**Kick-off memo: servo motor for belt-driven machine axes**

Builders of production machines need a compact AC servo motor for one belt-driven axis, delivered with its timing pulley fitted. We expect to make 1,000 a year. It is a mid-priced industrial product: cost matters, but a stopped machine costs the user more.

**Duty**
- 20 N m continuous at 3,000 rpm in both directions, and 60 N m for short accelerations.
- The existing amplifier runs on 400 V mains with a 560 V link. The cabinet also offers 24 V DC and 230 V AC.
- With the power off, the shaft must hold 20 N m.
- The belt loads the shaft with 750 N radially and 475 N outward along it. Bearings must last 10,000 hours at that load and full speed.

**Interfaces**
- Horizontal mounting to IEC 72 FF165: spigot 130 mm, four 11 mm holes on a 165 mm circle.
- Keyed shaft end, 24 × 50 mm.
- Belt HTD 8M, 30 mm wide, 24 pulley teeth, running 33 mm in front of the mounting face.
- The amplifier reads a resolver. The machine control needs a separate 5 V incremental signal, 2,500 lines a turn.
- Existing cables: a shell-size-20 power plug and M23 plugs for the rest. No plug may fit the wrong socket.

**Space and mass**
- 600 mm long at most, pulley included. At most 95 mm from the shaft axis to the sides and below, and 140 mm above.
- At most 35 kg.

**Environment and service**
- Shop air up to 40 °C, with dust and splashes. Windings, bearings and sensors sealed to IP65; anything moving outside that seal safe from fingers, except belt and pulley, which the machine guards.
- Whatever sits outside the seal must be exchangeable on the machine, without opening the sealed body or unplugging power or feedback.

We are motor builders with a machine shop. Windings are made by hand, and there is money only for modest tooling.

The designer's answer:

## What 20 N m in 600 mm asks

At 3,000 rpm, 20 N m is 20 × 314 = 6.3 kW. I choose a 72 mm stator bore and a 200 mm stack. The shear in the air gap is then 20 / (π/2 × 0.072² × 0.2) = 12.3 kPa, too much for a sealed motor in still air.

The copper says the same. Four 0.8 mm wires in parallel give 2.0 mm², so the rated 14 A is 7 A/mm². A phase holds 0.67 kg of copper, about 37 m of conductor and 0.45 Ω warm. The loss is 3 × 14² × 0.45 = 265 W, plus iron loss. A 120 mm fan moves 160 m³/h in free air. At half that flow, 265 W warms the air by about 10 K.

| Choice | Taken | Alternative | Why it loses |
|---|---|---|---|
| Cooling | Fan and shroud outside the sealed body | Still air at about 6 kPa, longer stack | 200 mm more stack, 58 mm less fan: 687 mm, over 600 |
| | | Still air, 170 mm stator | Stator and core double from 14 to 28 kg: over 40 kg in all |
| Housing | Extruded fins | Cast fins | 2° of draft over 291 mm is 10 mm; the air gap over the flats is 8 mm |
| Brake | Behind the front bearing | At the rear | The flange screws need a deep neck anyway, and the brake uses that depth |
| Pulley | Keyed taper bush | Shrunk on, with key | Comes off only with a puller or heat, and that endangers the shaft seal |
| | | Sliding fit and end screw | Reversing torque would work the play against the key |
| Shroud | Slotted past the feedback sockets | Feedback sockets on the shroud | Feedback would have to be unplugged to change the fan |

## Torque without cogging

Six poles and 18 slots allow a simple hand-wound winding: three coils of 21 turns a phase. Each pole has five samarium-cobalt magnets in a row, each turned 4° from the last. Five times 4° is 20°, one slot pitch, which cancels nearly all the slot cogging. The magnets are 3.4 mm thick, held by glue and two layers of 0.25 mm glass tape. That leaves 0.6 mm of air.

The stator is shrunk into the housing with 0.25 mm of interference. At 200 °C the housing's bore grows by 120 × 23.5e-6 × 180 = 0.51 mm, so it slides on freely. At 130 °C about 0.1 mm of grip remains.

## A belt that pulls sideways

The bearings stand 302.5 mm apart, and the belt runs 57 mm ahead of the front one. The front bearing carries 750 × 359.5 / 302.5 = 891 N, the rear one 141 N.

The front 6206 is the fixed bearing. Outward thrust runs from the shaft's collar through the brake hub and the bearing to the shield's shoulder. With the 100 N wave spring, the axial load is 575 N. The equivalent load is 0.56 × 891 + 1.7 × 575 = 1,480 N. With a rating of 19.5 kN, life is (19.5 / 1.48)³ million turns, about 12,700 hours.

The rear 6205 floats against the spring. Over this span, an 80 K rise makes the aluminium grow some 0.28 mm more than the shaft.

Peak torque is harsher than the stated belt load. The pulley's pitch radius is 30.6 mm, so 60 N m needs a pull of 1,960 N. At the 24 mm shoulder, bending is 1,960 × 33 / 1,357 = 48 MPa and torsion 22 MPa, both before the notch. The shoulder's corner is drawn sharp: it needs a radius, and fatigue must be worked out.

A taper bush holds the pulley. Tightened to 5.6 N m, its two 1/4-inch screws push with some 8.8 kN. On the 4° cone, with a friction of 0.12, that presses the bush on the shaft with 8.8 / tan 10.8° = 46 kN and grips 46 × 0.12 × 12 = 66 N m, barely over the peak, so whether reversing torque works the key must be tested. The key alone would bear 60 N m, or 5,000 N at the shaft's surface, with 5,000 / (3 × 19.3) = 86 MPa; the cast-iron bush must be checked for that. The pulley is 40 mm wide and stands 13 mm ahead of the shaft's shoulder, so the belt runs at 13 + 20 = 33 mm.

The bought holding brake gives 22 N m and closes without current.

## Clean inside, dirty air outside

O-rings on both shields and the cover, a lip seal and a box gasket close the body. The fan blows forward round the sloped sensor cover and along the fins. Air enters through the rear grille and three top slots.

The shroud is open at its front, with a slot running back to the encoder socket. Two socket bases fill that slot flush. After six screws are out, the shroud slides off rearward past the connected plugs, with fan and fan socket.

## Making a thousand a year

| Pieces | Material | Process and what it asks |
|---|---|---|
| Front and rear shield, sensor cover, power box | A356 | Gravity die: 1–2° draft; seats machined |
| Housing | 6063-T6 | Extruded, sawn, bored: one section, lead channel included |
| Stator sheets, 400 | M400-50A, 0.5 mm | Progressive die |
| Rotor sheets, 100 | DC01, 2 mm | Compound die, so bore and outline run true |
| Shaft | C45 | Turned, milled, hardened, ground |
| Balancing plates, retainer, encoder adapter | 6061-T6 | Turned from bar |
| Winding end caps | PPS-GF40 | Moulded; two alike |
| Box lid, socket bases | 6061-T6 | Milled |
| Hood, tray, grille | DC01, 1.5 mm | Laser cut, bent; hood and tray welded |
| Fan plate | Galvanised DX51D, 1.5 mm | Laser cut, bent |
| Box gasket | Foam | Die-cut |

Bearings, brake, resolver, encoder, coupling, fan, pulley, taper bush, magnets and connectors are bought.

## Leads that never cross

A channel 22 mm wide runs above the stator. Phase and brake leads use its front part and rise into the power box. Resolver and thermistor leads use the rear part and rise to their own socket. The three M23 sockets have 12, 17 and 6 pins, so no plug fits another's socket.

The encoder cable lies in one turn round the encoder, so the cover comes off before the plug is pulled.

## Order of assembly

1. Wind and impregnate the stator, shrink the housing over it, then fit the end caps.
2. Build the rotor with brake, front bearing and front shield, and slide it in. Spigot and dowel guide the brake's plug into its header. The shield's M6 screws pass through the 11 mm flange holes.
3. Fit rear shield, resolver, encoder and cover.
4. Wire the box, then slide on the finished shroud.
5. Slide the pulley on with its bush loose, set it 13 mm from the shaft's shoulder with a gauge, and tighten the bush's two screws.

## Check against the brief

- **20 N m, 60 N m, 3,000 rpm:** to be tested, temperature above all. Peak torque at full speed needs an estimated 358 V; the link allows 560 / √2 = 396 V.
- **Holding 20 N m:** met as long as the brake stays under 120 °C, with 22 N m; its temperature beside the hot winding is to be tested. It won't hold the 60 N m peak.
- **Bearing life:** rating life met at the stated load, about 12,700 h against 10,000; the grease life of the 2Z bearings when hot must still be worked out. Frequent 60 N m peaks shorten it.
- **Flange, shaft end, belt, signals, plug sizes:** met, but the heads of the shield's M6 screws leave 33 mm behind the flange, so the cap screws that mount it can be M10 × 20 at most. The existing cables' pin layouts are still to be had from the buyer.
- **Length:** met, 545 mm of 600.
- **From the axis:** met without the cables' plugs; 82.7 mm to the sides over the screw heads, 80.5 below, 123.7 above, against 95, 95 and 140. The power socket's mouth is 54 mm out, so its plug may add 41 mm; the buyer must say how long it is and whether it counts.
- **Mass:** adding up the pieces gives about 32 kg against 35, to be confirmed by weighing. The budget of 29 kg is overrun and must be corrected.
- **IP65 and 40 °C:** to be tested. A failed fan means reduced torque; three thermistors guard the winding. The 230 V fan and its plug, outside the seal, need a splash rating.
- **Finger safety:** met for the fan. Grille slots are 6 mm wide and top slots 9 mm, against a 12 mm test finger.
- **Service:** met for shroud and fan, which need 330 mm of free space behind them (to be agreed with the buyer), and for the pulley, which comes off cold: both screws come out of the bush, and one of them, turned into the third hole, pushes it loose. How true the pulley runs on its bush is to be tested.
- **Volume and tooling:** not costed; dies and mould must be priced before release.

The housing has a weak spot. The lead port cuts the housing wall over the shrink fit, whose hoop stress is up to 70,000 × 0.25 / 120 = 146 MPa. At the port's corners it at least doubles, past the 215 MPa or so at which 6063-T6 yields. Larger radii alone can't cure that, as even a round hole triples the stress: less interference, with enough grip left at 130 °C, or a stronger alloy must be worked out, then tested.

design.py (build123d, millimetres) builds the pieces and their assembly, and ends with product, the parts list, where each made piece names the folder of its shop programs. Its other words: bodies: what moves as one, the first standing still; joins: how the copies of a body hold; joints: a tree, each at 0 in the pose drawn; flexible: thin and springy; cables: drawn only; order: each copy with the way it comes from, and how far; show: about six seconds of the product at work; stands: false if it is held, hung or bolted down; mounted: what a wall, door or bench holds; yearly: how many are made in a year; spec: the ratings, loads, sizes and flows of such a product; drives: what moves each axis; tools: tool points with their payload. Part 1 of 3:

FILE: design.py
"""Force-cooled permanent-magnet servo motor, flange 142, with holding brake, resolver, encoder and timing pulley."""
import math

from build123d import *


# Round pieces have z along the shaft toward the rear and y up. A size named *_AT is a distance behind the flange face.

# Front shield
HALF = 71  # half the width of flange, neck and housing
FLANGE_T, FLANGE_CLIP = 11, 9
BOLT_R, FLANGE_HOLE = 82.5, 11  # IEC 72 FF165
SPIGOT_D, SPIGOT_H = 130, 3.5  # IEC 72 FF165, j6
NECK_FLAT, PLATE_AT, CORNER_CLIP = 57, 50, 11
RECESS_D, FLOOR_AT, WEB_T = 119, 12, 6
HUB_D, HUB_AT = 53, 1
RIBS, RIB_W, RIB_AT = 6, 2.6, 4.5
PAD_W, PAD_H = 18, 1.5
BRAKE_SCREW_R, BRAKE_SEAT_AT, BRAKE_SEAT_D, SEAL_RING_T = 39, 15, 10, 1
DRAFT, CAST_R = 2, 3
CAVITY_D, BOSS_D, LUG_D = 118, 73, 13
SEAL_D, SEAL_W, SEAL_AT, THROAT_D, RELIEF_D = 47, 7, 2, 43, 53
SPOT_D = 10.5

# Housing
HOUSING_AT, HOUSING_L = 55, 291
WALL_R, FLAT_W = 67.5, 60
FINS = [(34.5, 37.5, 68), (42.5, 45.5, 71)]  # near flank and far flank, from the middle of a side, and tip, from the axis
CORNER_NECK, CORNER_TOP = 7, 57
CHANNEL_W, CHANNEL_R = 22, 62.5  # lead channel in the bore; its roof leaves 1.5 of stock in the O-rings' registers
REGISTER_D, REGISTER_L, REGISTER_PLAY = 128, 8, 0.1
O_RING, O_GROOVE_D, O_GROOVE_W = (124, 2), 124.8, 2.8
DOWEL_D, DOWEL_L, DOWEL_XY = 4, 14, (26, -65)  # it clocks the front shield before the brake's plug enters
LEAD_PORT, SOCKET_PORT, PORT_DEPTH, PORT_LINER_H = (20, 36, 6), 14, 13, 7.5
BOX_PAD_L, BOX_PAD_DEPTH = 68, 0.3  # milled and left bare for the box's seal and the earth terminal
HOUSING_END = HOUSING_AT + HOUSING_L

# Stator
STACK_AT, STACK_L = 104, 200
STATOR_D, STATOR_BORE, STATOR_STOP_D = 120, 72, 119
SHRINK_FIT = 0.25  # the housing goes on at 200 C; at 130 C the fit is still 0.1 tight, and holds over 2000 N m
STATOR_SHEET, SLOTS = 0.5, 18
SLOT_GAP, SLOT_LIP_R, SLOT_NEAR, SLOT_FAR = 2.5, 37, (38.2, 3.5), (50, 5.6)  # near and far: radius, half width
NOTCH_R = 58.5  # one notch lines the sheets up, and is the floor of the lead channel
STATOR_SHEETS = round(STACK_L / STATOR_SHEET)

# Winding and its insulation. A coil's 84 wires fill 45 % of the slot, and 57 % of a leg or an end turn.
PAPER_T, LINER_OUT, LINER_GAP = 0.3, 3, 0.6  # the liner's edges are folded over the coil, and the wedge laps each by 3.2
LEG_R, LEG_W = 46, 10  # outside the stack a coil's side is a leg that passes under the other phases' end turns
TIER_GAP, TIER_T, END_TURN_R = 7, 7.2, (46.6, 57.2)
PHASES = {"U": (80, 30, 150), "V": (120, -30, 90), "W": (40, 30, 150)}  # the first coil's middle, and from there the legs at which start and finish are laced out
TAIL_D, TAIL_XY, TAIL_OUT, LINK_ANGLES = 2.5, (42, 5.8), 26, (-60, 180)  # sleeved ends beside those legs, and sleeved links from coil to coil
SPLICE, SPLICE_ANGLES, THERMISTOR = (6, 3.5), (197.5, 240), (4, 3, 7)
CAP_R, CAP_L, CAP_WALL, CAP_BORE, CAP_DRAFT = 57.6, 30, 1.5, 75, 0.5  # a moulded cap shuts each winding head off from housing, brake and shield
CAP_SLIT, CAP_KEY = 18, (CHANNEL_W - 0.6, 61, 8)  # the leads pass the slit, whose lips key the cap in the channel: width, height, length

# Keyed plugs inside
SIGNAL_PLUG, ENCODER_PLUG, FAN_PLUG = (10, 6), (14, 8), (15, 7)  # the first for brake and resolver
PLUG_L, NOSE_L, PLUG_WALL, PLUG_KEY, PLUG_PLAY = 10, 5, 1, 1.5, 0.1
HEADER_PANEL, HEADER_TAIL, HEADER_BARB, HEADER_ARM, HEADER_ARM_L = 1.5, 1.3, 0.5, 0.8, 6.5
CAP_HEADER_R, CAP_HEADER_L, FAN_HEADER_XY, FAN_HEADER_L = 53.5, 18, (-28, 68), 10

# Rotor
CORE_D, CORE_BORE, ROTOR_SHEET = 62.8, 36, 2
CORE_HOLE, CORE_HOLE_R, TONGUE_W, TONGUE_H = 6, 24.5, 6, 2
POLES, MAGNET_RINGS, MAGNET_T, MAGNET_ARC, MAGNET_STAGGER = 6, 5, 3.4, 50, 4
MAGNET_GLUE, TAPE_T, BALANCE_D, BALANCE_T = 0.1, 0.25, 70, 6
MAGNET_R = CORE_D / 2 + MAGNET_GLUE
ROTOR_SHEETS = round(STACK_L / ROTOR_SHEET)

# Shaft
SHAFT_END_D, SHAFT_END_L, CENTRE_THREAD, CENTRE_DEPTH = 24, 50, 8, 19  # IEC 72 shaft end, DIN 332 D centre
KEY_ANGLE = -8
FRONT_BEARING, FRONT_BEARING_AT = (30, 62, 16), 16  # 6206
REAR_BEARING, REAR_BEARING_AT = (25, 52, 15), 319  # 6205
BEARING_TIGHT, BEARING_PLAY, CORE_TIGHT, BALANCE_TIGHT = 0.005, 0.01, 0.04, 0.09  # core and balancing plates are shrunk on
COLLAR_D, COLLAR_AT, REAR_SHOULDER_D = 42, 70, 31
FRONT_CLIP, REAR_CLIP = (28.6, 1.5, 5, 3.5), (23.9, 1.2, 4.4, 3)  # DIN 471: groove, thickness, lug, width
PULLEY_KEY, BRAKE_KEY, RESOLVER_KEY = (8, 7, 40, 4), (8, 7, 25, 4), (3, 3, 10, 1.8)  # DIN 6885 A: width, height, length, depth in the shaft
PULLEY_KEY_AT, BRAKE_KEY_AT, RESOLVER_KEY_AT = -25, 53, 349
NUT_THREAD, NUT_RELIEF_AT, STUB_AT, STUB_D, SHAFT_TAIL_AT = 15, 355.5, 364, 8, 374
NUT_D, NUT_T = 25, 5  # DIN 981 KM2

# Brake and retainer
RETAINER_D, RETAINER_BORE, RETAINER_T, RETAINER_PILOT = 92, 54, 3.5, 1.5
BRAKE_D, BRAKE_L, BRAKE_GAP, BRAKE_HUB_D = 100, 26, 0.3, 44
RETAINER_AT = FRONT_BEARING_AT + FRONT_BEARING[2] + RETAINER_PILOT
BOSS_AT = RETAINER_AT - 0.15  # the boss stops short, so that the retainer always clamps the bearing
BRAKE_AT = RETAINER_AT + RETAINER_T

# Rear shield and sensors
REAR_PLATE_T, EAR_W, REAR_BOSS_D, REAR_BOSS_AT, REAR_THROAT_D = 6, 17, 63, 317, 42
WAVE_SPRING = (43.5, 51.6, 0.6, 2.4)  # bore, outside, sheet, fitted height
WEB_WINDOW, BUSH_WALL, PORT_BUSH_L, COVER_BUSH_L = (13, 8, 2.6), 0.8, 16, 19  # the resolver's header stands through the window
RESOLVER_AT, RESOLVER_L, RESOLVER_D, RESOLVER_ROTOR_D, RESOLVER_BORE = 342, 16, 52.4, 32, 17
CLAMP_R, CLAMP_ANGLES, RESOLVER_PROUD = 30.5, (30, 150, 270), 0.2  # the resolver stands proud of its hub, so that the washers bite
ADAPTER_PILOT, ADAPTER_D, ADAPTER_FOOT_D, ADAPTER_T, ADAPTER_SCREW_R = 74, 80, 98, 4, 44.5
ADAPTER_WINDOW, ADAPTER_WINDOW_AT, LEAD_WINDOW, KEY_WINDOW = 18, 369, 90, 0  # angles: one window for the resolver's plug and leads, one for the coupling's key
ENCODER_AT, ENCODER_L, ENCODER_D = 391, 36, 58
ENCODER_PLUG_Z, ENCODER_PLUG_R, LOOP_R = 17, 35, 47  # the cable lies in one turn round the encoder, so that the cover comes off before the plug
ENCODER_PILOT, ENCODER_PILOT_H, ENCODER_SCREW_R, ENCODER_SHAFT = 50, 3, 21, 6  # synchro flange 58
COUPLING_AT, COUPLING_L, COUPLING_D, COUPLING_SCREW = 366, 20, 18, 3
COVER_R, COVER_WALL, COVER_SIDE, COVER_L, COVER_TIP_R = 68, 4.5, 55, 82, 37
COVER_SCREW_R, COVER_SCREW_ANGLE, COVER_EAR_D, COVER_EAR_T, COVER_PAD_W = 72, 67.5, 11, 7, 34
COVER_AT = HOUSING_END + REAR_PLATE_T

# Pulley: catalogue HTD 24-8M-30, grooves to ISO 13050
TEETH, PULLEY_D, GROOVE_D, GROOVE_DEPTH, GROOVE_FLARE, TOOTH_TIP_R = 24, 59.75, 5.4, 3.45, 11, 0.9
PULLEY_L, PULLEY_GAP, PULLEY_FACE = 53, 13, 35  # front and rear face, ahead of the shaft's shoulder, and toothed width
RIM_D, RIM_BORE, RIM_T = 66, 51, 2
TAPER_AT, TAPER_L, TAPER_D, TAPER_ANGLE, TAPER_MOUTH_D = -44, 22.3, 38.4, 4, 44  # taper bush 1108, under the middle of the belt
TAPER_SCREW_R, TAPER_SCREW_D, TAPER_SCREW_L = 18.45, 6.35, 12.7  # each screw lies half in the bush and half in the pulley

# Power box
BOX_AT, GASKET_T, GASKET_FITTED, LIMITER_D = 186, 1.5, 1, 10  # closed-cell foam, squeezed down to four washers that lie in it
FOOT, FOOT_T, FOOT_BOSS_D, FOOT_BOSS_H, FOOT_SCREWS = (60, 66), 4, 10, 8, (41, 53)
BOX_LEFT, BOX_RIGHT, BOX_W, BOX_H, BOX_LEDGE = -31, 10, 42, 52, 3
BOX_WALL, BOX_ROOM_W, BOX_PORT_D, BOX_RIB = 5, 25, 22, (4, 7)  # the rib keeps the lid's threads blind
POWER_H, POWER_L = 32, 23  # axis above the foot; the plug's nut, 37.3 across, clears the hood by 4.5
POWER_D, POWER_FLANGE, POWER_FLANGE_T, POWER_PITCH = 31.75, 38.1, 3, 29.4  # MIL-DTL-5015 shell 20, thread 1 1/4-18
POWER_SEAT, POWER_BORE, POWER_TAIL = (26, 7), 27.2, (23, 4)  # the seat in the box, the insert's face and its rear end
POWER_PIN_R, POWER_PIN_D, BRAKE_PIN_D, PIN_COLLAR, EARTH_LEAD = 7.7, 3.6, 1.6, (1, 2.5), 2  # 4.1 of air and 6.6 of creepage from a phase to earth
LID, LID_T, LID_RIB, LID_RIB_W, LID_BOSS, LID_BOSS_D, LID_SCREW_PITCH, LID_BLEND = (40, 40), 2.5, 10.5, 18, 18, 17, 33, 3
EARTH_X, EARTH_REACH, TERMINAL_T, LOCK_WASHER_T = -20, 7, 0.8, 0.9
TOOTHED_WASHER = (5.1, 9, 0.6)  # DIN 6798 A, under each of the box's screws: it cuts the paint and earths the box
FACE_CORD, FACE_GROOVE_W, FACE_GROOVE_DEPTH, LID_RING, BASE_RING = 1.5, 2, 1.15, 24, 17  # O-rings in flat faces and their bores

# Angled M23 sockets: resolver, encoder, fan
SOCKETS_AT = (257, 380, 429)
SOCKET_FLANGE, SOCKET_FLANGE_T, SOCKET_PITCH, SOCKET_THREAD = 28, 2.5, 22.6, 2.5  # M23 flange 28, holes on a 32 circle
SOCKET_BASE, BASE_SEAM, BASE_RELIEF = 30, 1, 0.5  # both bases lie flush in one slot of the hood, so that the shroud slides off past the wired sockets
SOCKET_W, SOCKET_H, SOCKET_AXIS_H, SOCKET_NECK_D, SOCKET_NECK_L, SOCKET_RING_D, SOCKET_L = 22, 32, 21, 18, 22, 23, 32
SOCKET_INSERT = (14, 12)

# Shroud and fan
SHROUD_HALF, SHROUD_AT, SHROUD_END, SHEET, BEND_R = 80.5, 111, 492, 1.5, 1.5
SEAM_Y = -40  # welded and ground flush
CUT_OUT_W, CUT_OUT_END, HOOD_SLOT_W = 71, 221, SOCKET_BASE + 2 * BASE_SEAM
VENT, VENTS_AT = (94, 9), (449, 467, 485)
SPACER_L, SPACER_AT, TAB_SCREW_AT = 10, 216, 471
LOW_SPACER_AT, GRILLE_SCREW_AT = 300, 474
FAN_AT, FAN_S, FAN_T, FAN_PITCH, FAN_BORE, FAN_HUB = 444, 120, 38, 105, 115, 64
PLATE_PLAY, TAB_W, TAB_END, FAN_EARTH_XY = 0.5, 14, 8, (-53, 68)
STUD_X, STUD_AT = 30, 425  # flush earth stud in the hood
GRILLE_TAB_W, GRILLE_SLOT, GRILLE_RADII, GRILLE_SPOKE = 30, 6, (17, 26, 35, 44, 53, 62), 6
CLINCH = {2.5: (4.2, 6.3, 1.5), 4: (5.4, 7.9, 2)}  # shank, body, height
TAP_DRILL = {2.5: 2.05, 3: 2.5, 4: 3.3, 5: 4.2, 6: 5, 8: 6.8}
CLEARANCE = {2.5: 2.9, 3: 3.4, 4: 4.5, 5: 5.5, 6: 6.6}

AXIS_Z = SHROUD_HALF
CORNERS = (45, 135, 225, 315)
CORNER_R = (2 * HALF - CORNER_CLIP) / math.sqrt(2)
SHROUD_CORNER_R = CORNER_R + SPACER_L + SHEET
SHROUD_FLAT = SHROUD_CORNER_R * math.sqrt(2) - SHROUD_HALF
BASE_T = SHROUD_HALF - HALF
BOX_PAD_H = HALF - BOX_PAD_DEPTH
LEAN = math.tan(math.radians(DRAFT))
ON_BASE = (Align.CENTER, Align.CENTER, Align.MIN)
UNDER = (Align.CENTER, Align.CENTER, Align.MAX)


def polar(r, angle):
    return r * math.cos(math.radians(angle)), r * math.sin(math.radians(angle))


def grid(x, y):
    return [(x / 2, y / 2), (-x / 2, y / 2), (-x / 2, -y / 2), (x / 2, -y / 2)]


def octagon(half, clip):
    c = half - clip
    return [(half, c), (c, half), (-c, half), (-half, c), (-half, -c), (-c, -half), (c, -half), (half, -c)]


def outline(points, plane=Plane.XY):
    """A face through points (u, v), or (u, v, radius) for a rounded corner."""
    with BuildSketch() as sketch:
        Polygon(*[p[:2] for p in points], align=None)
        for u, v, radius in (p for p in points if len(p) == 3):
            fillet(sketch.vertices().sort_by_distance((u, v, 0))[0], radius)
    return plane * sketch.sketch.face()


def section(*points):
    """Half the section of a round piece, as (radius, z)."""
    return outline(points, Plane.XZ)


def ring_section(bore, outside, start, end, edge=0.3):
    r, big = bore / 2, outside / 2
    return section((r + edge, start), (big - edge, start), (big, start + edge), (big, end - edge), (big - edge, end), (r + edge, end), (r, end - edge), (r, start + edge))


def register(root, way):
    """The outside of a shield's spigot with its O-ring groove, from its root to its tip."""
    r, groove, near = (REGISTER_D - REGISTER_PLAY) / 2, O_GROOVE_D / 2, (REGISTER_L - O_GROOVE_W) / 2
    steps = [(r, 0), (r, near), (groove, near), (groove, near + O_GROOVE_W), (r, near + O_GROOVE_W), (r, REGISTER_L - 0.6), (r - 0.6, REGISTER_L)]
    return [(radius, root + way * z) for radius, z in steps]


def face_groove(ring):
    """The section of an O-ring's groove in the face z = 0."""
    near, far = (ring + FACE_CORD - FACE_GROOVE_W) / 2, (ring + FACE_CORD + FACE_GROOVE_W) / 2
    return section((near, 0), (far, 0), (far, FACE_GROOVE_DEPTH), (near, FACE_GROOVE_DEPTH))


def bore(places, d, depth, drilled=None):
    """Holes that go down the z of each place. A tapped one has its thread's diameter to depth, and its core hole, with the drill's point, to drilled."""
    with BuildPart() as tool:
        with Locations(*places):
            Cylinder(d / 2, depth, align=UNDER)
            if drilled:
                core = TAP_DRILL[d] / 2
                Cylinder(core, drilled, align=UNDER)
                with Locations(Location((0, 0, -drilled), (180, 0, 0))):
                    Cone(core, 0, core * math.tan(math.radians(20)), align=ON_BASE)
    return tool.part


def facing(point, normal):
    return Location(Plane(point, z_dir=normal))


def fronts(points, z):
    return [facing((*p, z), (0, 0, -1)) for p in points]


def rears(points, z):
    return [facing((*p, z), (0, 0, 1)) for p in points]


def on_corner(angle, r, z):
    return facing((*polar(r, angle), z), (*polar(1, angle), 0))


BOLTS = [polar(BOLT_R, a) for a in CORNERS]
BRAKE_SCREWS = [polar(BRAKE_SCREW_R, a) for a in CORNERS]
CLAMP_SCREWS = [polar(CLAMP_R, a) for a in CLAMP_ANGLES]
ADAPTER_SCREWS = [polar(ADAPTER_SCREW_R, a) for a in CLAMP_ANGLES]
ENCODER_SCREWS = [polar(ENCODER_SCREW_R, a) for a in CLAMP_ANGLES]
COVER_SCREWS = [polar(COVER_SCREW_R, COVER_SCREW_ANGLE + 90 * k) for k in range(4)]
SPACERS = [(a, SPACER_AT) for a in CORNERS] + [(a, LOW_SPACER_AT) for a in CORNERS[2:]]
SOCKET_SCREWS = grid(SOCKET_PITCH, SOCKET_PITCH)


# ---- Shields, housing and cover


def front_shield_body():
    """The cast shape, with its two faces to size."""
    neck_r = (HALF + NECK_FLAT / 2) / math.sqrt(2)
    reach = HALF * math.sqrt(2) - neck_r
    web_end, tip = FLOOR_AT + WEB_T, HOUSING_AT + REGISTER_L
    with BuildPart() as shield:
        extrude(outline(octagon(HALF, FLANGE_CLIP)), amount=PLATE_AT / 2, dir=(0, 0, 1))
        extrude(outline(octagon(HALF, CORNER_CLIP), Plane.XY.offset(PLATE_AT / 2)), amount=HOUSING_AT - PLATE_AT / 2, dir=(0, 0, 1))
        scoop = [(neck_r, FLANGE_T + 0.3, CAST_R), (neck_r + reach, FLANGE_T + 0.3 - reach * LEAN / 2), (neck_r + reach, PLATE_AT - 1.6 + reach * LEAN), (neck_r, PLATE_AT - 1.6, CAST_R)]
        for angle in CORNERS:
            extrude(outline(scoop, Plane.XZ.rotated((0, 0, angle))), amount=HALF, both=True, mode=Mode.SUBTRACT)
        revolve(section((0, -SPIGOT_H), (SPIGOT_D / 2 - 0.6, -SPIGOT_H), (SPIGOT_D / 2, 0.6 - SPIGOT_H), (SPIGOT_D / 2, 0), (0, 0)), Axis.Z)
        revolve(section((0, HOUSING_AT), *register(HOUSING_AT, 1), (0, tip)), Axis.Z)
        revolve(section((0, -SPIGOT_H), (RECESS_D / 2, -SPIGOT_H), (RECESS_D / 2 - (FLOOR_AT + SPIGOT_H) * LEAN, FLOOR_AT, CAST_R),
                        (HUB_D / 2 + (FLOOR_AT - HUB_AT) * LEAN, FLOOR_AT, 2), (HUB_D / 2, HUB_AT), (0, HUB_AT)), Axis.Z, mode=Mode.SUBTRACT)
        revolve(section((0, BOSS_AT), (BOSS_D / 2, BOSS_AT), (BOSS_D / 2 + (BOSS_AT - web_end) * LEAN, web_end, CAST_R),
                        (CAVITY_D / 2 - (tip - web_end) * LEAN, web_end, CAST_R), (CAVITY_D / 2, tip), (0, tip)), Axis.Z, mode=Mode.SUBTRACT)
        with BuildSketch(Plane.XY.offset(RIB_AT)):
            with PolarLocations((HUB_D + RECESS_D) / 4, RIBS):
                Rectangle((RECESS_D - HUB_D) / 2 + 2, RIB_W)
            with Locations((0, HUB_D / 2 - 0.5)):
                RectangleRounded(PAD_W, 2 * PAD_H + 1, 1)  # date pad on the hub
        extrude(amount=FLOOR_AT - RIB_AT + 1, taper=-DRAFT)
        with Locations(*[(*p, web_end - 1) for p in BRAKE_SCREWS]):
            Cone(LUG_D / 2 + (BOSS_AT - web_end + 1) * LEAN, LUG_D / 2, BOSS_AT - web_end + 1, align=ON_BASE)
    return shield.part


FRONT_BORE = [(SEAL_D / 2 + 0.5, HUB_AT), (SEAL_D / 2, HUB_AT + 1), (SEAL_D / 2, SEAL_AT + SEAL_W), (THROAT_D / 2, SEAL_AT + SEAL_W),
              (THROAT_D / 2, FRONT_BEARING_AT - 1), (RELIEF_D / 2, FRONT_BEARING_AT - 1), (RELIEF_D / 2, FRONT_BEARING_AT),
              ((FRONT_BEARING[1] + BEARING_PLAY) / 2, FRONT_BEARING_AT), ((FRONT_BEARING[1] + BEARING_PLAY) / 2, BOSS_AT - 0.5), (FRONT_BEARING[1] / 2 + 0.5, BOSS_AT)]


def make_front_shield():
    with BuildPart() as shield:
        add(front_shield_body())
        revolve(section((0, HUB_AT), *FRONT_BORE, (0, BOSS_AT)), Axis.Z, mode=Mode.SUBTRACT)
        add(bore(fronts(BOLTS, 0), FLANGE_HOLE, FLANGE_T + 3), mode=Mode.SUBTRACT)
        add(bore(fronts(BOLTS, PLATE_AT - 2), SPOT_D, 2), mode=Mode.SUBTRACT)
        add(bore(fronts(BOLTS, PLATE_AT), CLEARANCE[6], HOUSING_AT - PLATE_AT), mode=Mode.SUBTRACT)
        add(bore(fronts(BRAKE_SCREWS, RIB_AT), BRAKE_SEAT_D, BRAKE_SEAT_AT - RIB_AT), mode=Mode.SUBTRACT)
        add(bore(fronts(BRAKE_SCREWS, BRAKE_SEAT_AT), CLEARANCE[5], BOSS_AT - BRAKE_SEAT_AT), mode=Mode.SUBTRACT)
        add(bore(rears([DOWEL_XY], HOUSING_AT), DOWEL_D + 0.1, DOWEL_L / 2), mode=Mode.SUBTRACT)
    return shield.part


def housing_profile(bore_d):
    """The extruded section: a tube with four flats, sixteen fins, four corner ribs and the lead channel."""
    rib_root = WALL_R - 5
    shoulder = ((CORNER_TOP + HALF) / math.sqrt(2), (HALF - CORNER_TOP) / math.sqrt(2))
    rib = [(rib_root, CORNER_NECK), (BOLT_R - 4, CORNER_NECK), shoulder, (CORNER_R, CORNER_CLIP / math.sqrt(2))]
    with BuildSketch() as profile:
        Circle(WALL_R)
        with PolarLocations(0, 4):
            Rectangle(HALF, FLAT_W, align=(Align.MIN, Align.CENTER))
            for near, far, tip in FINS:
                for side in (1, -1):
                    Polygon(*[(0, side * (near - 2)), (tip, side * near), (tip, side * far), (0, side * far)][::side], align=None)
        with PolarLocations(0, 4, start_angle=45):
            Polygon(*[(u, -v) for u, v in rib], *rib[::-1], align=None)
        fillet(profile.vertices(), 0.8)
        with BuildSketch(mode=Mode.SUBTRACT):
            Circle(CHANNEL_R)
            Rectangle(CHANNEL_W, HALF, align=(Align.CENTER, Align.MIN), mode=Mode.INTERSECT)
            Circle(bore_d / 2)
    return profile.sketch.face()


def on_housing_top(points, at):
    return [facing((-x, HALF, at + y - HOUSING_AT), (0, 1, 0)) for x, y in points]


HOUSING_TAPS = [  # places, thread, tapped depth, drilled depth
    (on_housing_top(grid(*FOOT_SCREWS), BOX_AT), 5, 9, 11),
    (on_housing_top([(EARTH_X, 0)], BOX_AT), 4, 9, 11),
    (on_housing_top(SOCKET_SCREWS, SOCKETS_AT[0]), SOCKET_THREAD, 6, 7),
    (fronts(BOLTS, 0) + rears(BOLTS, HOUSING_L), 6, 18, 21),
    ([on_corner(a, CORNER_R, at - HOUSING_AT) for a, at in SPACERS], 4, 10, 12),
]
HOUSING_MOUTH = [(REGISTER_D / 2 + 0.6, 0), (REGISTER_D / 2, 1.5), (REGISTER_D / 2, REGISTER_L + 0.5), (STATOR_D / 2 + 1, REGISTER_L + 0.5)]
STATOR_STOP_Z = STACK_AT + STACK_L - HOUSING_AT
HOUSING_FRONT = [*HOUSING_MOUTH, (STATOR_D / 2, REGISTER_L + 2.5), (STATOR_D / 2, STATOR_STOP_Z)]
HOUSING_REAR = [(r, HOUSING_L - z) for r, z in (*HOUSING_MOUTH, (STATOR_STOP_D / 2, REGISTER_L + 2.5))]


def make_housing():
    with BuildPart() as housing:
        extrude(housing_profile(STATOR_STOP_D), amount=HOUSING_L, dir=(0, 0, 1))
        for steps in (HOUSING_FRONT, HOUSING_REAR):
            revolve(section((0, steps[0][1]), *steps, (0, steps[-1][1])), Axis.Z, mode=Mode.SUBTRACT)
        with BuildSketch(Plane((0, HALF, BOX_AT - HOUSING_AT), x_dir=(1, 0, 0), z_dir=(0, 1, 0))):
            RectangleRounded(*LEAD_PORT)
        extrude(amount=-PORT_DEPTH, mode=Mode.SUBTRACT)
        with Locations((0, HALF, BOX_AT - HOUSING_AT)):
            Box(FLAT_W, 2 * BOX_PAD_DEPTH, BOX_PAD_L, mode=Mode.SUBTRACT)
        add(bore(on_housing_top([(0, 0)], SOCKETS_AT[0]), SOCKET_PORT, PORT_DEPTH), mode=Mode.SUBTRACT)
        for places, d, tapped, drilled in HOUSING_TAPS:
            add(bore(places, d, tapped, drilled), mode=Mode.SUBTRACT)
        add(bore(fronts([DOWEL_XY], 0) + rears([DOWEL_XY], HOUSING_L), DOWEL_D, DOWEL_L * 0.6), mode=Mode.SUBTRACT)
    return housing.part


REAR_BOSS_Z, REAR_SEAT_Z = REAR_BOSS_AT - HOUSING_END, REAR_BEARING_AT + REAR_BEARING[2] + WAVE_SPRING[3] - HOUSING_END
RESOLVER_Z, RESOLVER_TOP_Z = RESOLVER_AT - HOUSING_END, RESOLVER_AT + RESOLVER_L - RESOLVER_PROUD - HOUSING_END
REAR_BORE = [(REAR_BEARING[1] / 2 + 0.8, REAR_BOSS_Z), ((REAR_BEARING[1] + BEARING_PLAY) / 2, REAR_BOSS_Z + 0.8), ((REAR_BEARING[1] + BEARING_PLAY) / 2, REAR_SEAT_Z),
             (REAR_THROAT_D / 2, REAR_SEAT_Z), (REAR_THROAT_D / 2, RESOLVER_Z), (RESOLVER_D / 2 + 0.01, RESOLVER_Z), (RESOLVER_D / 2 + 0.01, RESOLVER_TOP_Z - 0.5), (RESOLVER_D / 2 + 0.5, RESOLVER_TOP_Z)]
ADAPTER_SEAT = [(ADAPTER_PILOT / 2 - 0.02, REAR_PLATE_T), (ADAPTER_PILOT / 2 - 0.02, RESOLVER_TOP_Z - 0.5), (ADAPTER_PILOT / 2 - 0.52, RESOLVER_TOP_Z)]


def rear_plate_outline():
    with BuildSketch() as plate:
        Polygon(*octagon(HALF, HALF - FLAT_W / 2), align=None)
        with PolarLocations(0, 2, start_angle=45, angular_range=180):
            SlotCenterToCenter(2 * BOLT_R, EAR_W)
        fillet(plate.vertices().filter_by(lambda v: math.hypot(v.X, v.Y) < BOLT_R - 1), 4)
    return plate.sketch.face()


def rear_shield_body():
    """The cast shape with its turned outside; z = 0 is the face on the housing."""
    floor, tip = WEB_T - REGISTER_L, REAR_PLATE_T + REGISTER_L
    with BuildPart() as shield:
        extrude(rear_plate_outline(), amount=REAR_PLATE_T, dir=(0, 0, 1), taper=DRAFT)
        revolve(section((0, REAR_BOSS_Z), (REAR_BOSS_D / 2, REAR_BOSS_Z), (REAR_BOSS_D / 2 - (REAR_BOSS_Z + REGISTER_L) * LEAN, -REGISTER_L, CAST_R),
                        *register(0, -1)[::-1], *register(REAR_PLATE_T, 1), (0, tip)), Axis.Z)
        revolve(section((0, RESOLVER_TOP_Z), *ADAPTER_SEAT[::-1], (ADAPTER_PILOT / 2 + 1.5, REAR_PLATE_T), (ADAPTER_PILOT / 2 + 1.5 + (REAR_PLATE_T - floor) * LEAN, floor, CAST_R),
                        (CAVITY_D / 2 - (tip - floor) * LEAN, floor, CAST_R), (CAVITY_D / 2, tip), (0, tip)), Axis.Z, mode=Mode.SUBTRACT)
        with BuildSketch(Plane.XY.offset(REAR_PLATE_T)):
            with PolarLocations(ADAPTER_SCREW_R + 5, len(CLAMP_ANGLES), start_angle=CLAMP_ANGLES[0]):
                Rectangle(23, 10)  # three ribs carry the encoder adapter
        extrude(amount=floor - REAR_PLATE_T - 1, taper=-DRAFT)
    return shield.part


def make_rear_shield():
    with BuildPart() as shield:
        add(rear_shield_body())
        revolve(section((0, REAR_BOSS_Z), *REAR_BORE, (0, RESOLVER_TOP_Z)), Axis.Z, mode=Mode.SUBTRACT)
        add(bore(rears(BOLTS, REAR_PLATE_T), CLEARANCE[6], REAR_PLATE_T), mode=Mode.SUBTRACT)
        add(bore(rears(COVER_SCREWS, REAR_PLATE_T), 4, REAR_PLATE_T), mode=Mode.SUBTRACT)
        add(bore(rears([DOWEL_XY], REAR_PLATE_T), DOWEL_D + 0.1, REAR_PLATE_T), mode=Mode.SUBTRACT)
        with BuildSketch(Plane.XY.offset(REAR_PLATE_T)):
            with Locations((0, CAP_HEADER_R)):
                RectangleRounded(*WEB_WINDOW)
        extrude(amount=-REAR_PLATE_T - REGISTER_L, mode=Mode.SUBTRACT)
        add(bore(rears(CLAMP_SCREWS, RESOLVER_TOP_Z), 4, 11, 13), mode=Mode.SUBTRACT)
        add(bore(rears(ADAPTER_SCREWS, REAR_PLATE_T), 4, 8, 10), mode=Mode.SUBTRACT)
    return shield.part


COVER_MOUTH = [(REGISTER_D / 2 + 0.6, 0), (REGISTER_D / 2, 1.5), (REGISTER_D / 2, REGISTER_L + 1)]
COVER_SOCKET_Z = SOCKETS_AT[1] - COVER_AT


def sensor_cover_body():
    """The cast shape: a can whose sloped end turns the fan's air outward, with four ears and a pad for the encoder's socket."""
    side_r = COVER_R - COVER_SIDE * LEAN
    with BuildPart() as cover:
        revolve(section((0, 0), (COVER_R, 0), (side_r, COVER_SIDE, 8), (COVER_TIP_R, COVER_L, 8), (0, COVER_L)), Axis.Z)
        with BuildSketch():
            with PolarLocations(0, 2, start_angle=COVER_SCREW_ANGLE, angular_range=180):
                SlotCenterToCenter(2 * COVER_SCREW_R, COVER_EAR_D)
        extrude(amount=COVER_EAR_T, taper=DRAFT)
        pad_l = COVER_SOCKET_Z + COVER_PAD_W / 2
        extrude(outline([(-COVER_PAD_W / 2 - pad_l * LEAN, 0), (COVER_PAD_W / 2 + pad_l * LEAN, 0), (COVER_PAD_W / 2, pad_l, CAST_R), (-COVER_PAD_W / 2, pad_l, CAST_R)], Plane.XZ), amount=HALF, dir=(0, 1, 0))
        revolve(section((0, 0), (COVER_R - COVER_WALL - 1, 0), (side_r - COVER_WALL - 1, COVER_SIDE - 2, 5), (COVER_TIP_R - 2, COVER_L - COVER_WALL, 5), (0, COVER_L - COVER_WALL)), Axis.Z, mode=Mode.SUBTRACT)
    return cover.part


def make_sensor_cover():
    with BuildPart() as cover:
        add(sensor_cover_body())
        revolve(section((0, 0), *COVER_MOUTH, (0, COVER_MOUTH[-1][1])), Axis.Z, mode=Mode.SUBTRACT)
        add(bore(rears(COVER_SCREWS, COVER_EAR_T), CLEARANCE[4], COVER_EAR_T), mode=Mode.SUBTRACT)
        add(bore([facing((0, HALF, COVER_SOCKET_Z), (0, 1, 0))], SOCKET_PORT, 18), mode=Mode.SUBTRACT)
        add(bore([facing((x, HALF, COVER_SOCKET_Z + z), (0, 1, 0)) for x, z in SOCKET_SCREWS], SOCKET_THREAD, 6, 7.5), mode=Mode.SUBTRACT)
    return cover.part


def make_bearing_retainer():
    r, pilot, big = RETAINER_BORE / 2, FRONT_BEARING[1] / 2 - 0.05, RETAINER_D / 2
    with BuildPart() as retainer:
        revolve(section((r, -RETAINER_PILOT), (pilot - 0.3, -RETAINER_PILOT), (pilot, 0.3 - RETAINER_PILOT), (pilot, 0), (big, 0), (big, RETAINER_T), (r + 0.3, RETAINER_T), (r, RETAINER_T - 0.3)), Axis.Z)
        add(bore(rears(BRAKE_SCREWS, RETAINER_T), CLEARANCE[5], RETAINER_T), mode=Mode.SUBTRACT)
    return retainer.part


ADAPTER_SEAT_Z = ENCODER_AT - COVER_AT
ADAPTER_L = ADAPTER_SEAT_Z + ENCODER_PILOT_H - 0.5
ADAPTER_HOLE = 26
ADAPTER_WINDOWS = [on_corner(a, ADAPTER_D / 2, ADAPTER_WINDOW_AT - COVER_AT) for a in (LEAD_WINDOW, KEY_WINDOW)]


def make_encoder_adapter():
    with BuildPart() as adapter:
        revolve(section((ADAPTER_PILOT / 2 + 0.5, 0), (ADAPTER_FOOT_D / 2, 0), (ADAPTER_FOOT_D / 2, ADAPTER_T), (ADAPTER_D / 2, ADAPTER_T), (ADAPTER_D / 2, ADAPTER_L - 1), (ADAPTER_D / 2 - 1, ADAPTER_L),
                        (ENCODER_PILOT / 2 + 0.3, ADAPTER_L), (ENCODER_PILOT / 2 + 0.01, ADAPTER_L - 0.3), (ENCODER_PILOT / 2 + 0.01, ADAPTER_SEAT_Z), (ADAPTER_HOLE / 2, ADAPTER_SEAT_Z),
                        (ADAPTER_HOLE / 2, ADAPTER_SEAT_Z - ADAPTER_T), (ADAPTER_PILOT / 2, ADAPTER_SEAT_Z - ADAPTER_T), (ADAPTER_PILOT / 2, 0.5)), Axis.Z)
        add(bore(rears(ADAPTER_SCREWS, ADAPTER_T), CLEARANCE[4], ADAPTER_T), mode=Mode.SUBTRACT)
        add(bore(rears(ENCODER_SCREWS, ADAPTER_SEAT_Z), CLEARANCE[4], ADAPTER_T), mode=Mode.SUBTRACT)
        add(bore(ADAPTER_WINDOWS, ADAPTER_WINDOW, 8), mode=Mode.SUBTRACT)
    return adapter.part


# ---- Stator


def slot_side(inset=0.0):
    return [(SLOT_NEAR[0] + inset, SLOT_NEAR[1] - inset), (SLOT_FAR[0] - inset, SLOT_FAR[1] - inset, 1.5 - inset)]


def both_sides(half):
    return [(p[0], -p[1], *p[2:]) for p in half] + half[::-1]


SLOT = both_sides([(STATOR_BORE / 2 - 1, SLOT_GAP / 2), (SLOT_LIP_R, SLOT_GAP / 2), *slot_side()])
NOTCH = [(-v, u) for u, v in both_sides([(NOTCH_R, CHANNEL_W / 2), (STATOR_D / 2 + 0.5, CHANNEL_W / 2)])]
SLOT_ANGLES = [360 / SLOTS * (k + 0.5) for k in range(SLOTS)]


def make_stator_lamination():
    with BuildPart() as lamination:
        with BuildSketch():
            Circle((STATOR_D + SHRINK_FIT) / 2)
            Circle(STATOR_BORE / 2, mode=Mode.SUBTRACT)
            with PolarLocations(0, SLOTS, start_angle=SLOT_ANGLES[0]):
                add(outline(SLOT), mode=Mode.SUBTRACT)
            add(outline(NOTCH), mode=Mode.SUBTRACT)
        extrude(amount=STATOR_SHEET)
    return lamination.part


def make_slot_liner():
    with BuildPart() as liner:
        with BuildSketch(Plane.XY.offset(-LINER_OUT)):
            add(outline(both_sides(slot_side())))
            add(outline(both_sides(slot_side(PAPER_T))), mode=Mode.SUBTRACT)
            with Locations((SLOT_NEAR[0], 0)):
                Rectangle(4 * PAPER_T, LINER_GAP, mode=Mode.SUBTRACT)
        extrude(amount=STACK_L + 2 * LINER_OUT)
    return liner.part


def make_slot_wedge():
    with BuildPart() as wedge:
        extrude(outline(both_sides([(SLOT_LIP_R, SLOT_GAP / 2), SLOT_NEAR]), Plane.XY.offset(-LINER_OUT)), amount=STACK_L + 2 * LINER_OUT, dir=(0, 0, 1))
    return wedge.part


def tier_start(phase):
    """How far outside the stack a phase's end turns begin."""
    return TIER_GAP + list(PHASES).index(phase) * (TIER_T + PAPER_T)


HALF_PITCH = 180 / POLES
LEG = both_sides([(SLOT_NEAR[0] + PAPER_T, LEG_W / 2), (LEG_R, LEG_W / 2, 1.5)])


def coil_head(start):
    """A coil's end; z = 0 is the stack's face."""
    (near, far), end, span = END_TURN_R, start + TIER_T, HALF_PITCH + 7
    with BuildPart() as leg:
        loft([outline(both_sides(slot_side(PAPER_T)), Plane.XY.offset(LINER_OUT)), outline(LEG, Plane.XY.offset(TIER_GAP - PAPER_T))], ruled=True)
        extrude(outline(LEG, Plane.XY.offset(TIER_GAP - PAPER_T)), amount=end - TIER_GAP + PAPER_T, dir=(0, 0, 1))
        with Locations((near, 0, start)):
            Box(far - near, LEG_W, TIER_T, align=ON_BASE)  # where the turns bend outward
    with BuildPart() as head:
        with PolarLocations(0, 2, start_angle=-HALF_PITCH, angular_range=4 * HALF_PITCH):
            add(leg.part)
        revolve(outline([(near, start, 1.2), (far, start, 1.2), (far, end, 1.2), (near, end, 1.2)], Plane.XZ.rotated((0, 0, -span))), Axis.Z, 2 * span)
    return head.part


def make_winding(phase):
    """One phase: start, three coils of full pitch joined by two links, finish. Its end turns lie in a tier of their own; the single turns are left out"""
    start, link_span = tier_start(phase), HALF_PITCH - 6
    with BuildPart() as coil:
        with BuildSketch(Plane.XY.offset(-LINER_OUT)):
            with PolarLocations(0, 2, start_angle=-HALF_PITCH, angular_range=4 * HALF_PITCH):
                add(outline(both_sides(slot_side(PAPER_T))))
        extrude(amount=STACK_L + 2 * LINER_OUT)
        with Locations(Rot(180, 0, 0), Pos(0, 0, STACK_L)):
            add(coil_head(start))
    with BuildPart() as winding:
        with PolarLocations(0, POLES // 2):
            add(coil.part)
        for angle in LINK_ANGLES:
            with BuildSketch(Plane.XZ.rotated((0, 0, angle - link_span))):
                with Locations((sum(END_TURN_R) / 2, -start - TIER_T / 2)):
                    Circle(TAIL_D / 2)
            revolve(axis=Axis.Z, revolution_arc=2 * link_span)
        with Locations(*[Rot(0, 0, angle) * Pos(*TAIL_XY, -start - 1) for angle in PHASES[phase][1:]]):
            Cylinder(TAIL_D / 2, TAIL_OUT - start - 1, align=UNDER)
    return winding.part


def make_winding_u():
    return make_winding("U")


def make_winding_v():
    return make_winding("V")


def make_winding_w():
    return make_winding("W")


def make_phase_separator():
    """Its flap lies between two tiers, its lip between the end turns and the other phases' legs; z = 0 is on the inner tier."""
    near, far = END_TURN_R
    with BuildPart() as separator:
        revolve(section((near - PAPER_T, -TIER_T), (near, -TIER_T), (near, 0), (far, 0), (far, PAPER_T), (near - PAPER_T, PAPER_T)), Axis.Z)
        with PolarLocations(near, POLES, start_angle=HALF_PITCH):
            Box(4, LEG_W + 2 * PAPER_T, TIER_T, align=UNDER, mode=Mode.SUBTRACT)
    return separator.part


def make_head_bandage():
    """The tape that laces a winding head tight, left open where the leads come out; z = 0 is the stack's face."""
    r, end = END_TURN_R[1], tier_start("W") + TIER_T - 1
    with BuildPart() as bandage:
        revolve(section((r, TIER_GAP), (r + PAPER_T, TIER_GAP), (r + PAPER_T, end), (r, end)), Axis.Z)
        with Locations((0, r, tier_start("W"))):
            Box(CHANNEL_W, 4, TIER_T, align=ON_BASE, mode=Mode.SUBTRACT)
    return bandage.part


def make_thermistor():
    """In its double sleeve, on the flank of a leg; z = 0 is the stack's face."""
    with BuildPart() as thermistor:
        with BuildSketch(Plane.XY.offset(TIER_GAP)):
            with Locations((TAIL_XY[0], (LEG_W + THERMISTOR[1]) / 2)):
                RectangleRounded(*THERMISTOR[:2], 0.8)
        extrude(amount=THERMISTOR[2])
    return thermistor.part


def make_star_splice():
    """It lies on the three finishes, inside the end turns and 14 from the housing."""
    with BuildPart() as splice:
        with BuildSketch(Plane.XZ.rotated((0, 0, SPLICE_ANGLES[0]))):
            with Locations((TAIL_XY[0] + 0.5, -TAIL_OUT - SPLICE[1] / 2)):
                RectangleRounded(*SPLICE, 1)
        revolve(axis=Axis.Z, revolution_arc=SPLICE_ANGLES[1] - SPLICE_ANGLES[0])
    return splice.part


CAP_LEAN = CAP_L * math.tan(math.radians(CAP_DRAFT))


def end_cap_outside():
    with BuildPart() as outside:
        revolve(section((0, 0), (CAP_R + CAP_WALL + CAP_LEAN, 0), (CAP_R + CAP_WALL - 0.02, CAP_L + CAP_WALL, 1.5 * CAP_WALL), (0, CAP_L + CAP_WALL)), Axis.Z)
        with BuildSketch():
            Rectangle(*CAP_KEY[:2], align=(Align.CENTER, Align.MIN))
        extrude(amount=CAP_KEY[2], taper=2 * CAP_DRAFT)
        fillet(outside.edges().filter_by(lambda e: e.geom_type not in (GeomType.LINE, GeomType.CIRCLE) and e.center().Y > CAP_R - 1), CAP_WALL / 3)
    return outside.part


def make_end_cap():
    """z = 0 is the rim on the stack's face."""
    half = CAP_SLIT / 2
    with BuildPart() as cap:
        add(end_cap_outside())
        revolve(section((0, 0), (CAP_R + CAP_LEAN, 0), (CAP_R, CAP_L, CAP_WALL / 2), (0, CAP_L)), Axis.Z, mode=Mode.SUBTRACT)
        extrude(outline([(-half, 0), (half, 0), (half - 2 * CAP_LEAN, CAP_L), (2 * CAP_LEAN - half, CAP_L)], Plane.XZ), amount=CHANNEL_R, dir=(0, 1, 0), mode=Mode.SUBTRACT)
        with BuildSketch(Plane.XY.offset(CAP_L)):
            Circle(CAP_BORE / 2)
            with Locations((0, CAP_HEADER_R)):
                Rectangle(*[side + PLUG_PLAY for side in SIGNAL_PLUG])
        extrude(amount=CAP_WALL, mode=Mode.SUBTRACT)
    return cap.part


def make_port_liner():
    """z = 0 is the box's pad."""
    with BuildPart() as liner:
        with BuildSketch(Plane.XY.offset(CHANNEL_R - BOX_PAD_H)):
            RectangleRounded(*LEAD_PORT)
            offset(amount=-PAPER_T, mode=Mode.SUBTRACT)
        extrude(amount=PORT_LINER_H)
    return liner.part


# ---- Rotor

FRONT_SEAT_D, REAR_SEAT_D, CORE_SEAT_D = FRONT_BEARING[0] + BEARING_TIGHT, REAR_BEARING[0] + BEARING_TIGHT, CORE_BORE + CORE_TIGHT
SHAFT_STEPS = [  # diameter, from, to
    (SHAFT_END_D, -SHAFT_END_L, 0), (FRONT_SEAT_D, 0, COLLAR_AT), (COLLAR_D, COLLAR_AT, STACK_AT - BALANCE_T), (CORE_SEAT_D, STACK_AT - BALANCE_T, STACK_AT + STACK_L + BALANCE_T + 1),
    (REAR_SHOULDER_D, STACK_AT + STACK_L + BALANCE_T + 1, REAR_BEARING_AT), (REAR_SEAT_D, REAR_BEARING_AT, RESOLVER_AT), (RESOLVER_BORE - 0.02, RESOLVER_AT, NUT_RELIEF_AT),
    (NUT_THREAD, NUT_RELIEF_AT, STUB_AT), (STUB_D - 0.02, STUB_AT, SHAFT_TAIL_AT)]
SHAFT_GROOVES = [  # diameter, from, to: two circlips and the thread's relief
    (FRONT_CLIP[0], FRONT_BEARING_AT - FRONT_CLIP[1] - 0.1, FRONT_BEARING_AT), (REAR_CLIP[0], REAR_BEARING_AT + REAR_BEARING[2], REAR_BEARING_AT + REAR_BEARING[2] + REAR_CLIP[1] + 0.1),
    (NUT_THREAD - 1.6, NUT_RELIEF_AT, NUT_RELIEF_AT + 2)]
SHAFT_KEYS = [(PULLEY_KEY, PULLEY_KEY_AT, SHAFT_END_D), (BRAKE_KEY, BRAKE_KEY_AT, FRONT_BEARING[0]), (RESOLVER_KEY, RESOLVER_KEY_AT, RESOLVER_BORE)]
TONGUE_GROOVE = ((TONGUE_W + 0.2, 3, STACK_L + 14, TONGUE_H + 0.2), STACK_AT + STACK_L / 2 + 3.5, CORE_BORE)  # open toward the tail
BALANCE_BORE = CORE_SEAT_D - BALANCE_TIGHT
SHAFT_CHAMFER, CENTRE_SINK, TAIL_SINK = 0.8, 12, 4


def shaft_outline():
    """(radius, z) from end to end, with a lead-in on each step."""
    points = []
    for d, start, end in SHAFT_STEPS:
        r, c = d / 2, SHAFT_CHAMFER if d > RESOLVER_BORE else SHAFT_CHAMFER / 2
        points += [(r - c, start), (r, start + c)] if start <= COLLAR_AT else [(r, start)]
        points += [(r, end - c), (r - c, end)] if start >= COLLAR_AT else [(r, end)]
    return points


def key_seat(key, at, d):
    return Plane((d / 2 - key[3], 0, at), x_dir=(0, 0, 1), z_dir=(1, 0, 0))


def make_shaft():
    with BuildPart() as shaft:
        revolve(section((0, -SHAFT_END_L), *shaft_outline(), (0, SHAFT_TAIL_AT)), Axis.Z)
        for d, start, end in SHAFT_GROOVES:
            revolve(section((d / 2, start), (COLLAR_D / 2, start), (COLLAR_D / 2, end), (d / 2, end)), Axis.Z, mode=Mode.SUBTRACT)
        for key, at, d in [*SHAFT_KEYS, TONGUE_GROOVE]:
            with BuildSketch(key_seat(key, at, d)):
                SlotOverall(key[2], key[0])
            extrude(amount=key[1], mode=Mode.SUBTRACT)
        add(bore(fronts([(0, 0)], -SHAFT_END_L), CENTRE_THREAD, CENTRE_DEPTH, CENTRE_DEPTH + 5), mode=Mode.SUBTRACT)
        for d, z, way in ((CENTRE_SINK, -SHAFT_END_L, 1), (TAIL_SINK, SHAFT_TAIL_AT, -1)):
            revolve(section((0, z), (d / 2, z), (0, z + way * d / 2 * math.sqrt(3))), Axis.Z, mode=Mode.SUBTRACT)  # 60 degree centres
    return shaft.part


POLE_ANGLES = [360 / POLES * (k + 0.5) for k in range(POLES)]
MAGNET_PLACES = [(STACK_AT + ring * STACK_L / MAGNET_RINGS, a + MAGNET_STAGGER * (ring - MAGNET_RINGS // 2)) for a in POLE_ANGLES for ring in range(MAGNET_RINGS)]


def make_rotor_lamination():
    with BuildPart() as lamination:
        with BuildSketch():
            Circle(CORE_D / 2)
            Circle(CORE_BORE / 2, mode=Mode.SUBTRACT)
            with Locations((CORE_BORE / 2, 0)):
                Rectangle(2 * TONGUE_H, TONGUE_W)  # keys the sheet to the shaft
            with PolarLocations(CORE_HOLE_R, POLES, start_angle=POLE_ANGLES[0]):
                Circle(CORE_HOLE / 2, mode=Mode.SUBTRACT)
        extrude(amount=ROTOR_SHEET)
    return lamination.part


def make_balancing_plate():
    with BuildPart() as plate:
        revolve(ring_section(BALANCE_BORE, BALANCE_D, 0, BALANCE_T, 0.5), Axis.Z)
    return plate.part


def make_magnet():
    r, length = MAGNET_R, STACK_L / MAGNET_RINGS
    with BuildPart() as magnet:
        revolve(outline([(r, 0.1), (r + MAGNET_T, 0.1), (r + MAGNET_T, length - 0.1), (r, length - 0.1)], Plane.XZ.rotated((0, 0, -MAGNET_ARC / 2))), Axis.Z, MAGNET_ARC)
    return magnet.part


def make_bandage(layer):
    r = MAGNET_R + MAGNET_T + layer * TAPE_T
    with BuildPart() as bandage:
        revolve(section((r, 0), (r + TAPE_T, 0), (r + TAPE_T, STACK_L), (r, STACK_L)), Axis.Z)
    return bandage.part


def make_inner_bandage():
    return make_bandage(0)


def make_outer_bandage():
    return make_bandage(1)


def keyway(key, d):
    """A hub's keyway, from the axis outward along x."""
    return outline([(0, -key[0] / 2), (d / 2 + key[1] - key[3] + 0.3, -key[0] / 2), (d / 2 + key[1] - key[3] + 0.3, key[0] / 2), (0, key[0] / 2)])


# ---- Pulley and taper bush; z = 0 is the shaft's shoulder

TEETH_Z = (-PULLEY_GAP - RIM_T - 0.5 - PULLEY_FACE, -PULLEY_GAP - RIM_T - 0.5)
GROOVE_R = PULLEY_D / 2 - GROOVE_DEPTH + GROOVE_D / 2
TAPER_FLANK = [(TAPER_D / 2, TAPER_AT), (TAPER_D / 2 - TAPER_L * math.tan(math.radians(TAPER_ANGLE)), TAPER_AT + TAPER_L)]
TAPER_SCREWS, TAPER_JACK = [polar(TAPER_SCREW_R, a) for a in (90, 270)], [polar(TAPER_SCREW_R, 135)]

def pulley_teeth():
    """Grooves with a round root and flared flanks, between rounded tips."""
    root = Vector(GROOVE_R, 0) + Vector(polar(GROOVE_D / 2, 90 + GROOVE_FLARE))
    mouth = root + Vector(polar(GROOVE_DEPTH, GROOVE_FLARE))
    with BuildSketch() as groove:
        with BuildLine():
            ThreePointArc(root, (GROOVE_R - GROOVE_D / 2, 0), (root.X, -root.Y))
            Polyline((root.X, -root.Y), (mouth.X, -mouth.Y), mouth, root)
        make_face()
    with BuildSketch() as teeth:
        Circle(PULLEY_D / 2)
        with PolarLocations(0, TEETH):
            add(groove.sketch, mode=Mode.SUBTRACT)
        fillet(teeth.vertices().filter_by(lambda v: math.hypot(v.X, v.Y) > PULLEY_D / 2 - 0.01), TOOTH_TIP_R)
    return teeth.sketch.face()


def make_pulley():
    seat, mouth, back = RIM_BORE / 2, TAPER_MOUTH_D / 2, -PULLEY_GAP
    with BuildPart() as pulley:
        extrude(Plane.XY.offset(TEETH_Z[0]) * pulley_teeth(), amount=PULLEY_FACE, dir=(0, 0, 1))
        revolve(section((0, -PULLEY_L), (seat - 0.5, -PULLEY_L), (seat, 0.5 - PULLEY_L), (seat, back - 0.5), (seat - 0.5, back), (0, back)), Axis.Z)
        revolve(section((0, -PULLEY_L), (mouth, -PULLEY_L), (mouth, TAPER_AT), *TAPER_FLANK, (TAPER_FLANK[1][0], back), (0, back)), Axis.Z, mode=Mode.SUBTRACT)
        add(bore(fronts(TAPER_SCREWS + TAPER_JACK, TAPER_AT), TAPER_SCREW_D, TAPER_SCREW_L), mode=Mode.SUBTRACT)
    return pulley.part


def make_taper_bush():
    """Drawn with its two screws, which push it into the pulley; from the third hole one of them pushes it out."""
    r = SHAFT_END_D / 2
    with BuildPart() as bush:
        revolve(section((r, TAPER_AT), *TAPER_FLANK, (r, TAPER_AT + TAPER_L)), Axis.Z)
        extrude(Plane.XY.offset(TAPER_AT) * keyway(PULLEY_KEY, SHAFT_END_D), amount=TAPER_L, dir=(0, 0, 1), mode=Mode.SUBTRACT)
        with Locations((0, 0, TAPER_AT)):
            Box(TAPER_D, 2, TAPER_L, align=(Align.MAX, Align.CENTER, Align.MIN), mode=Mode.SUBTRACT)  # the slit
        add(bore(fronts(TAPER_JACK, TAPER_AT), TAPER_SCREW_D, TAPER_SCREW_L), mode=Mode.SUBTRACT)
        with Locations(*[(*p, TAPER_AT) for p in TAPER_SCREWS]):
            Cylinder(TAPER_SCREW_D / 2, TAPER_SCREW_L, align=ON_BASE)
        with BuildSketch(Plane.XY.offset(TAPER_AT)):
            with Locations(*TAPER_SCREWS):
                RegularPolygon(TAPER_SCREW_D / 4, 6, major_radius=False)
        extrude(amount=TAPER_SCREW_D / 2, mode=Mode.SUBTRACT)
    return bush.part


RIM_FLARE = [(PULLEY_D / 2 - 1, 0), (RIM_D / 2, 0.7)]


def make_pulley_flange():
    """z = 0 is the face toward the belt."""
    with BuildPart() as flange:
        revolve(section((RIM_BORE / 2 + 0.3, 0), *RIM_FLARE, (RIM_D / 2, RIM_T), (RIM_BORE / 2, RIM_T), (RIM_BORE / 2, 0.3)), Axis.Z)
    return flange.part


# ---- Power box; z is up, and z = 0 is the underside of the foot

BOX_ROOM = (BOX_RIGHT - BOX_LEFT - 2 * BOX_WALL, BOX_ROOM_W)
BOX_MIDDLE = (BOX_LEFT + BOX_RIGHT) / 2
POWER_SCREWS = grid(POWER_PITCH, POWER_PITCH)
LID_SCREWS = [(0, LID_SCREW_PITCH / 2), (0, -LID_SCREW_PITCH / 2)]


def power_box_body():
    """The cast shape, with the foot and both side faces to size."""
    lean = BOX_H * LEAN / 2
    with BuildPart() as box:
        ledge = BOX_RIGHT + BOX_LEDGE
        extrude(outline([(-BOX_W / 2 - lean, 0), (BOX_W / 2 + lean, 0), (BOX_W / 2 - lean + 0.5, BOX_H, 1), (-BOX_W / 2 + lean - 0.5, BOX_H, 1)], Plane.YZ.offset(BOX_LEFT)), amount=ledge - BOX_LEFT, dir=(1, 0, 0))
        extrude(outline([(ledge, 0), (ledge, BOX_H), (BOX_RIGHT, BOX_H), (BOX_RIGHT, FOOT_BOSS_H), (ledge - FOOT_BOSS_H * LEAN, FOOT_BOSS_H)], Plane.XZ), amount=BOX_W, both=True, mode=Mode.SUBTRACT)
        with BuildSketch():
            RectangleRounded(*FOOT, 3)
        extrude(amount=FOOT_T, taper=DRAFT)
        with Locations(*grid(*FOOT_SCREWS)):
            Cone(FOOT_BOSS_D / 2 + FOOT_BOSS_H * LEAN, FOOT_BOSS_D / 2, FOOT_BOSS_H, align=ON_BASE)
        with BuildSketch():
            with Locations((BOX_MIDDLE, 0)):
                RectangleRounded(*BOX_ROOM, 5)
        extrude(amount=BOX_H - BOX_WALL, taper=DRAFT, mode=Mode.SUBTRACT)
        with BuildSketch():
            with Locations((BOX_RIGHT - BOX_WALL - BOX_RIB[0], 0)):
                RectangleRounded(BOX_RIB[0] + 2.5, BOX_RIB[1], 2, align=(Align.MIN, Align.CENTER))
        extrude(amount=BOX_H - BOX_WALL + 1, taper=-DRAFT)
    return box.part


def make_power_box():
    with BuildPart() as box:
        add(power_box_body())
        add(bore(rears(grid(*FOOT_SCREWS), FOOT_BOSS_H), CLEARANCE[5], FOOT_BOSS_H), mode=Mode.SUBTRACT)
        add(bore([facing((BOX_LEFT, 0, POWER_H), (-1, 0, 0))], BOX_PORT_D, BOX_RIGHT - BOX_LEFT), mode=Mode.SUBTRACT)
        add(bore([facing((BOX_LEFT, 0, POWER_H), (-1, 0, 0))], *POWER_SEAT), mode=Mode.SUBTRACT)
        add(bore([facing((BOX_LEFT, y, POWER_H + z), (-1, 0, 0)) for y, z in POWER_SCREWS], 3, 8.5, 10), mode=Mode.SUBTRACT)
        add(bore([facing((BOX_RIGHT, y, POWER_H + z), (1, 0, 0)) for y, z in LID_SCREWS], 3, 6.5, 7.5), mode=Mode.SUBTRACT)
    return box.part


def make_box_lid():
    """z = 0 is the face on the box; y is up."""
    with BuildPart() as lid:
        with BuildSketch():
            RectangleRounded(*LID, 2)
        extrude(amount=LID_T)
        Box(LID_RIB_W, LID[1], LID_RIB, align=ON_BASE)
        fillet(lid.edges().filter_by(Axis.Y).group_by(Axis.Z)[1].sort_by_distance((0, 0, 0))[:2], LID_BLEND)
        Cylinder(LID_BOSS_D / 2, LID_BOSS, align=ON_BASE)
        chamfer(lid.edges().group_by(Axis.Z)[-1], 1)
        add(bore(rears(LID_SCREWS, LID_RIB), CLEARANCE[3], LID_RIB), mode=Mode.SUBTRACT)
        revolve(face_groove(LID_RING), Axis.Z, mode=Mode.SUBTRACT)
    return lid.part


def plate_with_holes(size, radius, holes, d, thickness, port):
    with BuildPart() as plate:
        with BuildSketch():
            RectangleRounded(*size, radius)
            with Locations(*holes):
                Circle(d / 2, mode=Mode.SUBTRACT)
            add(port, mode=Mode.SUBTRACT)
        extrude(amount=thickness)
    return plate.part
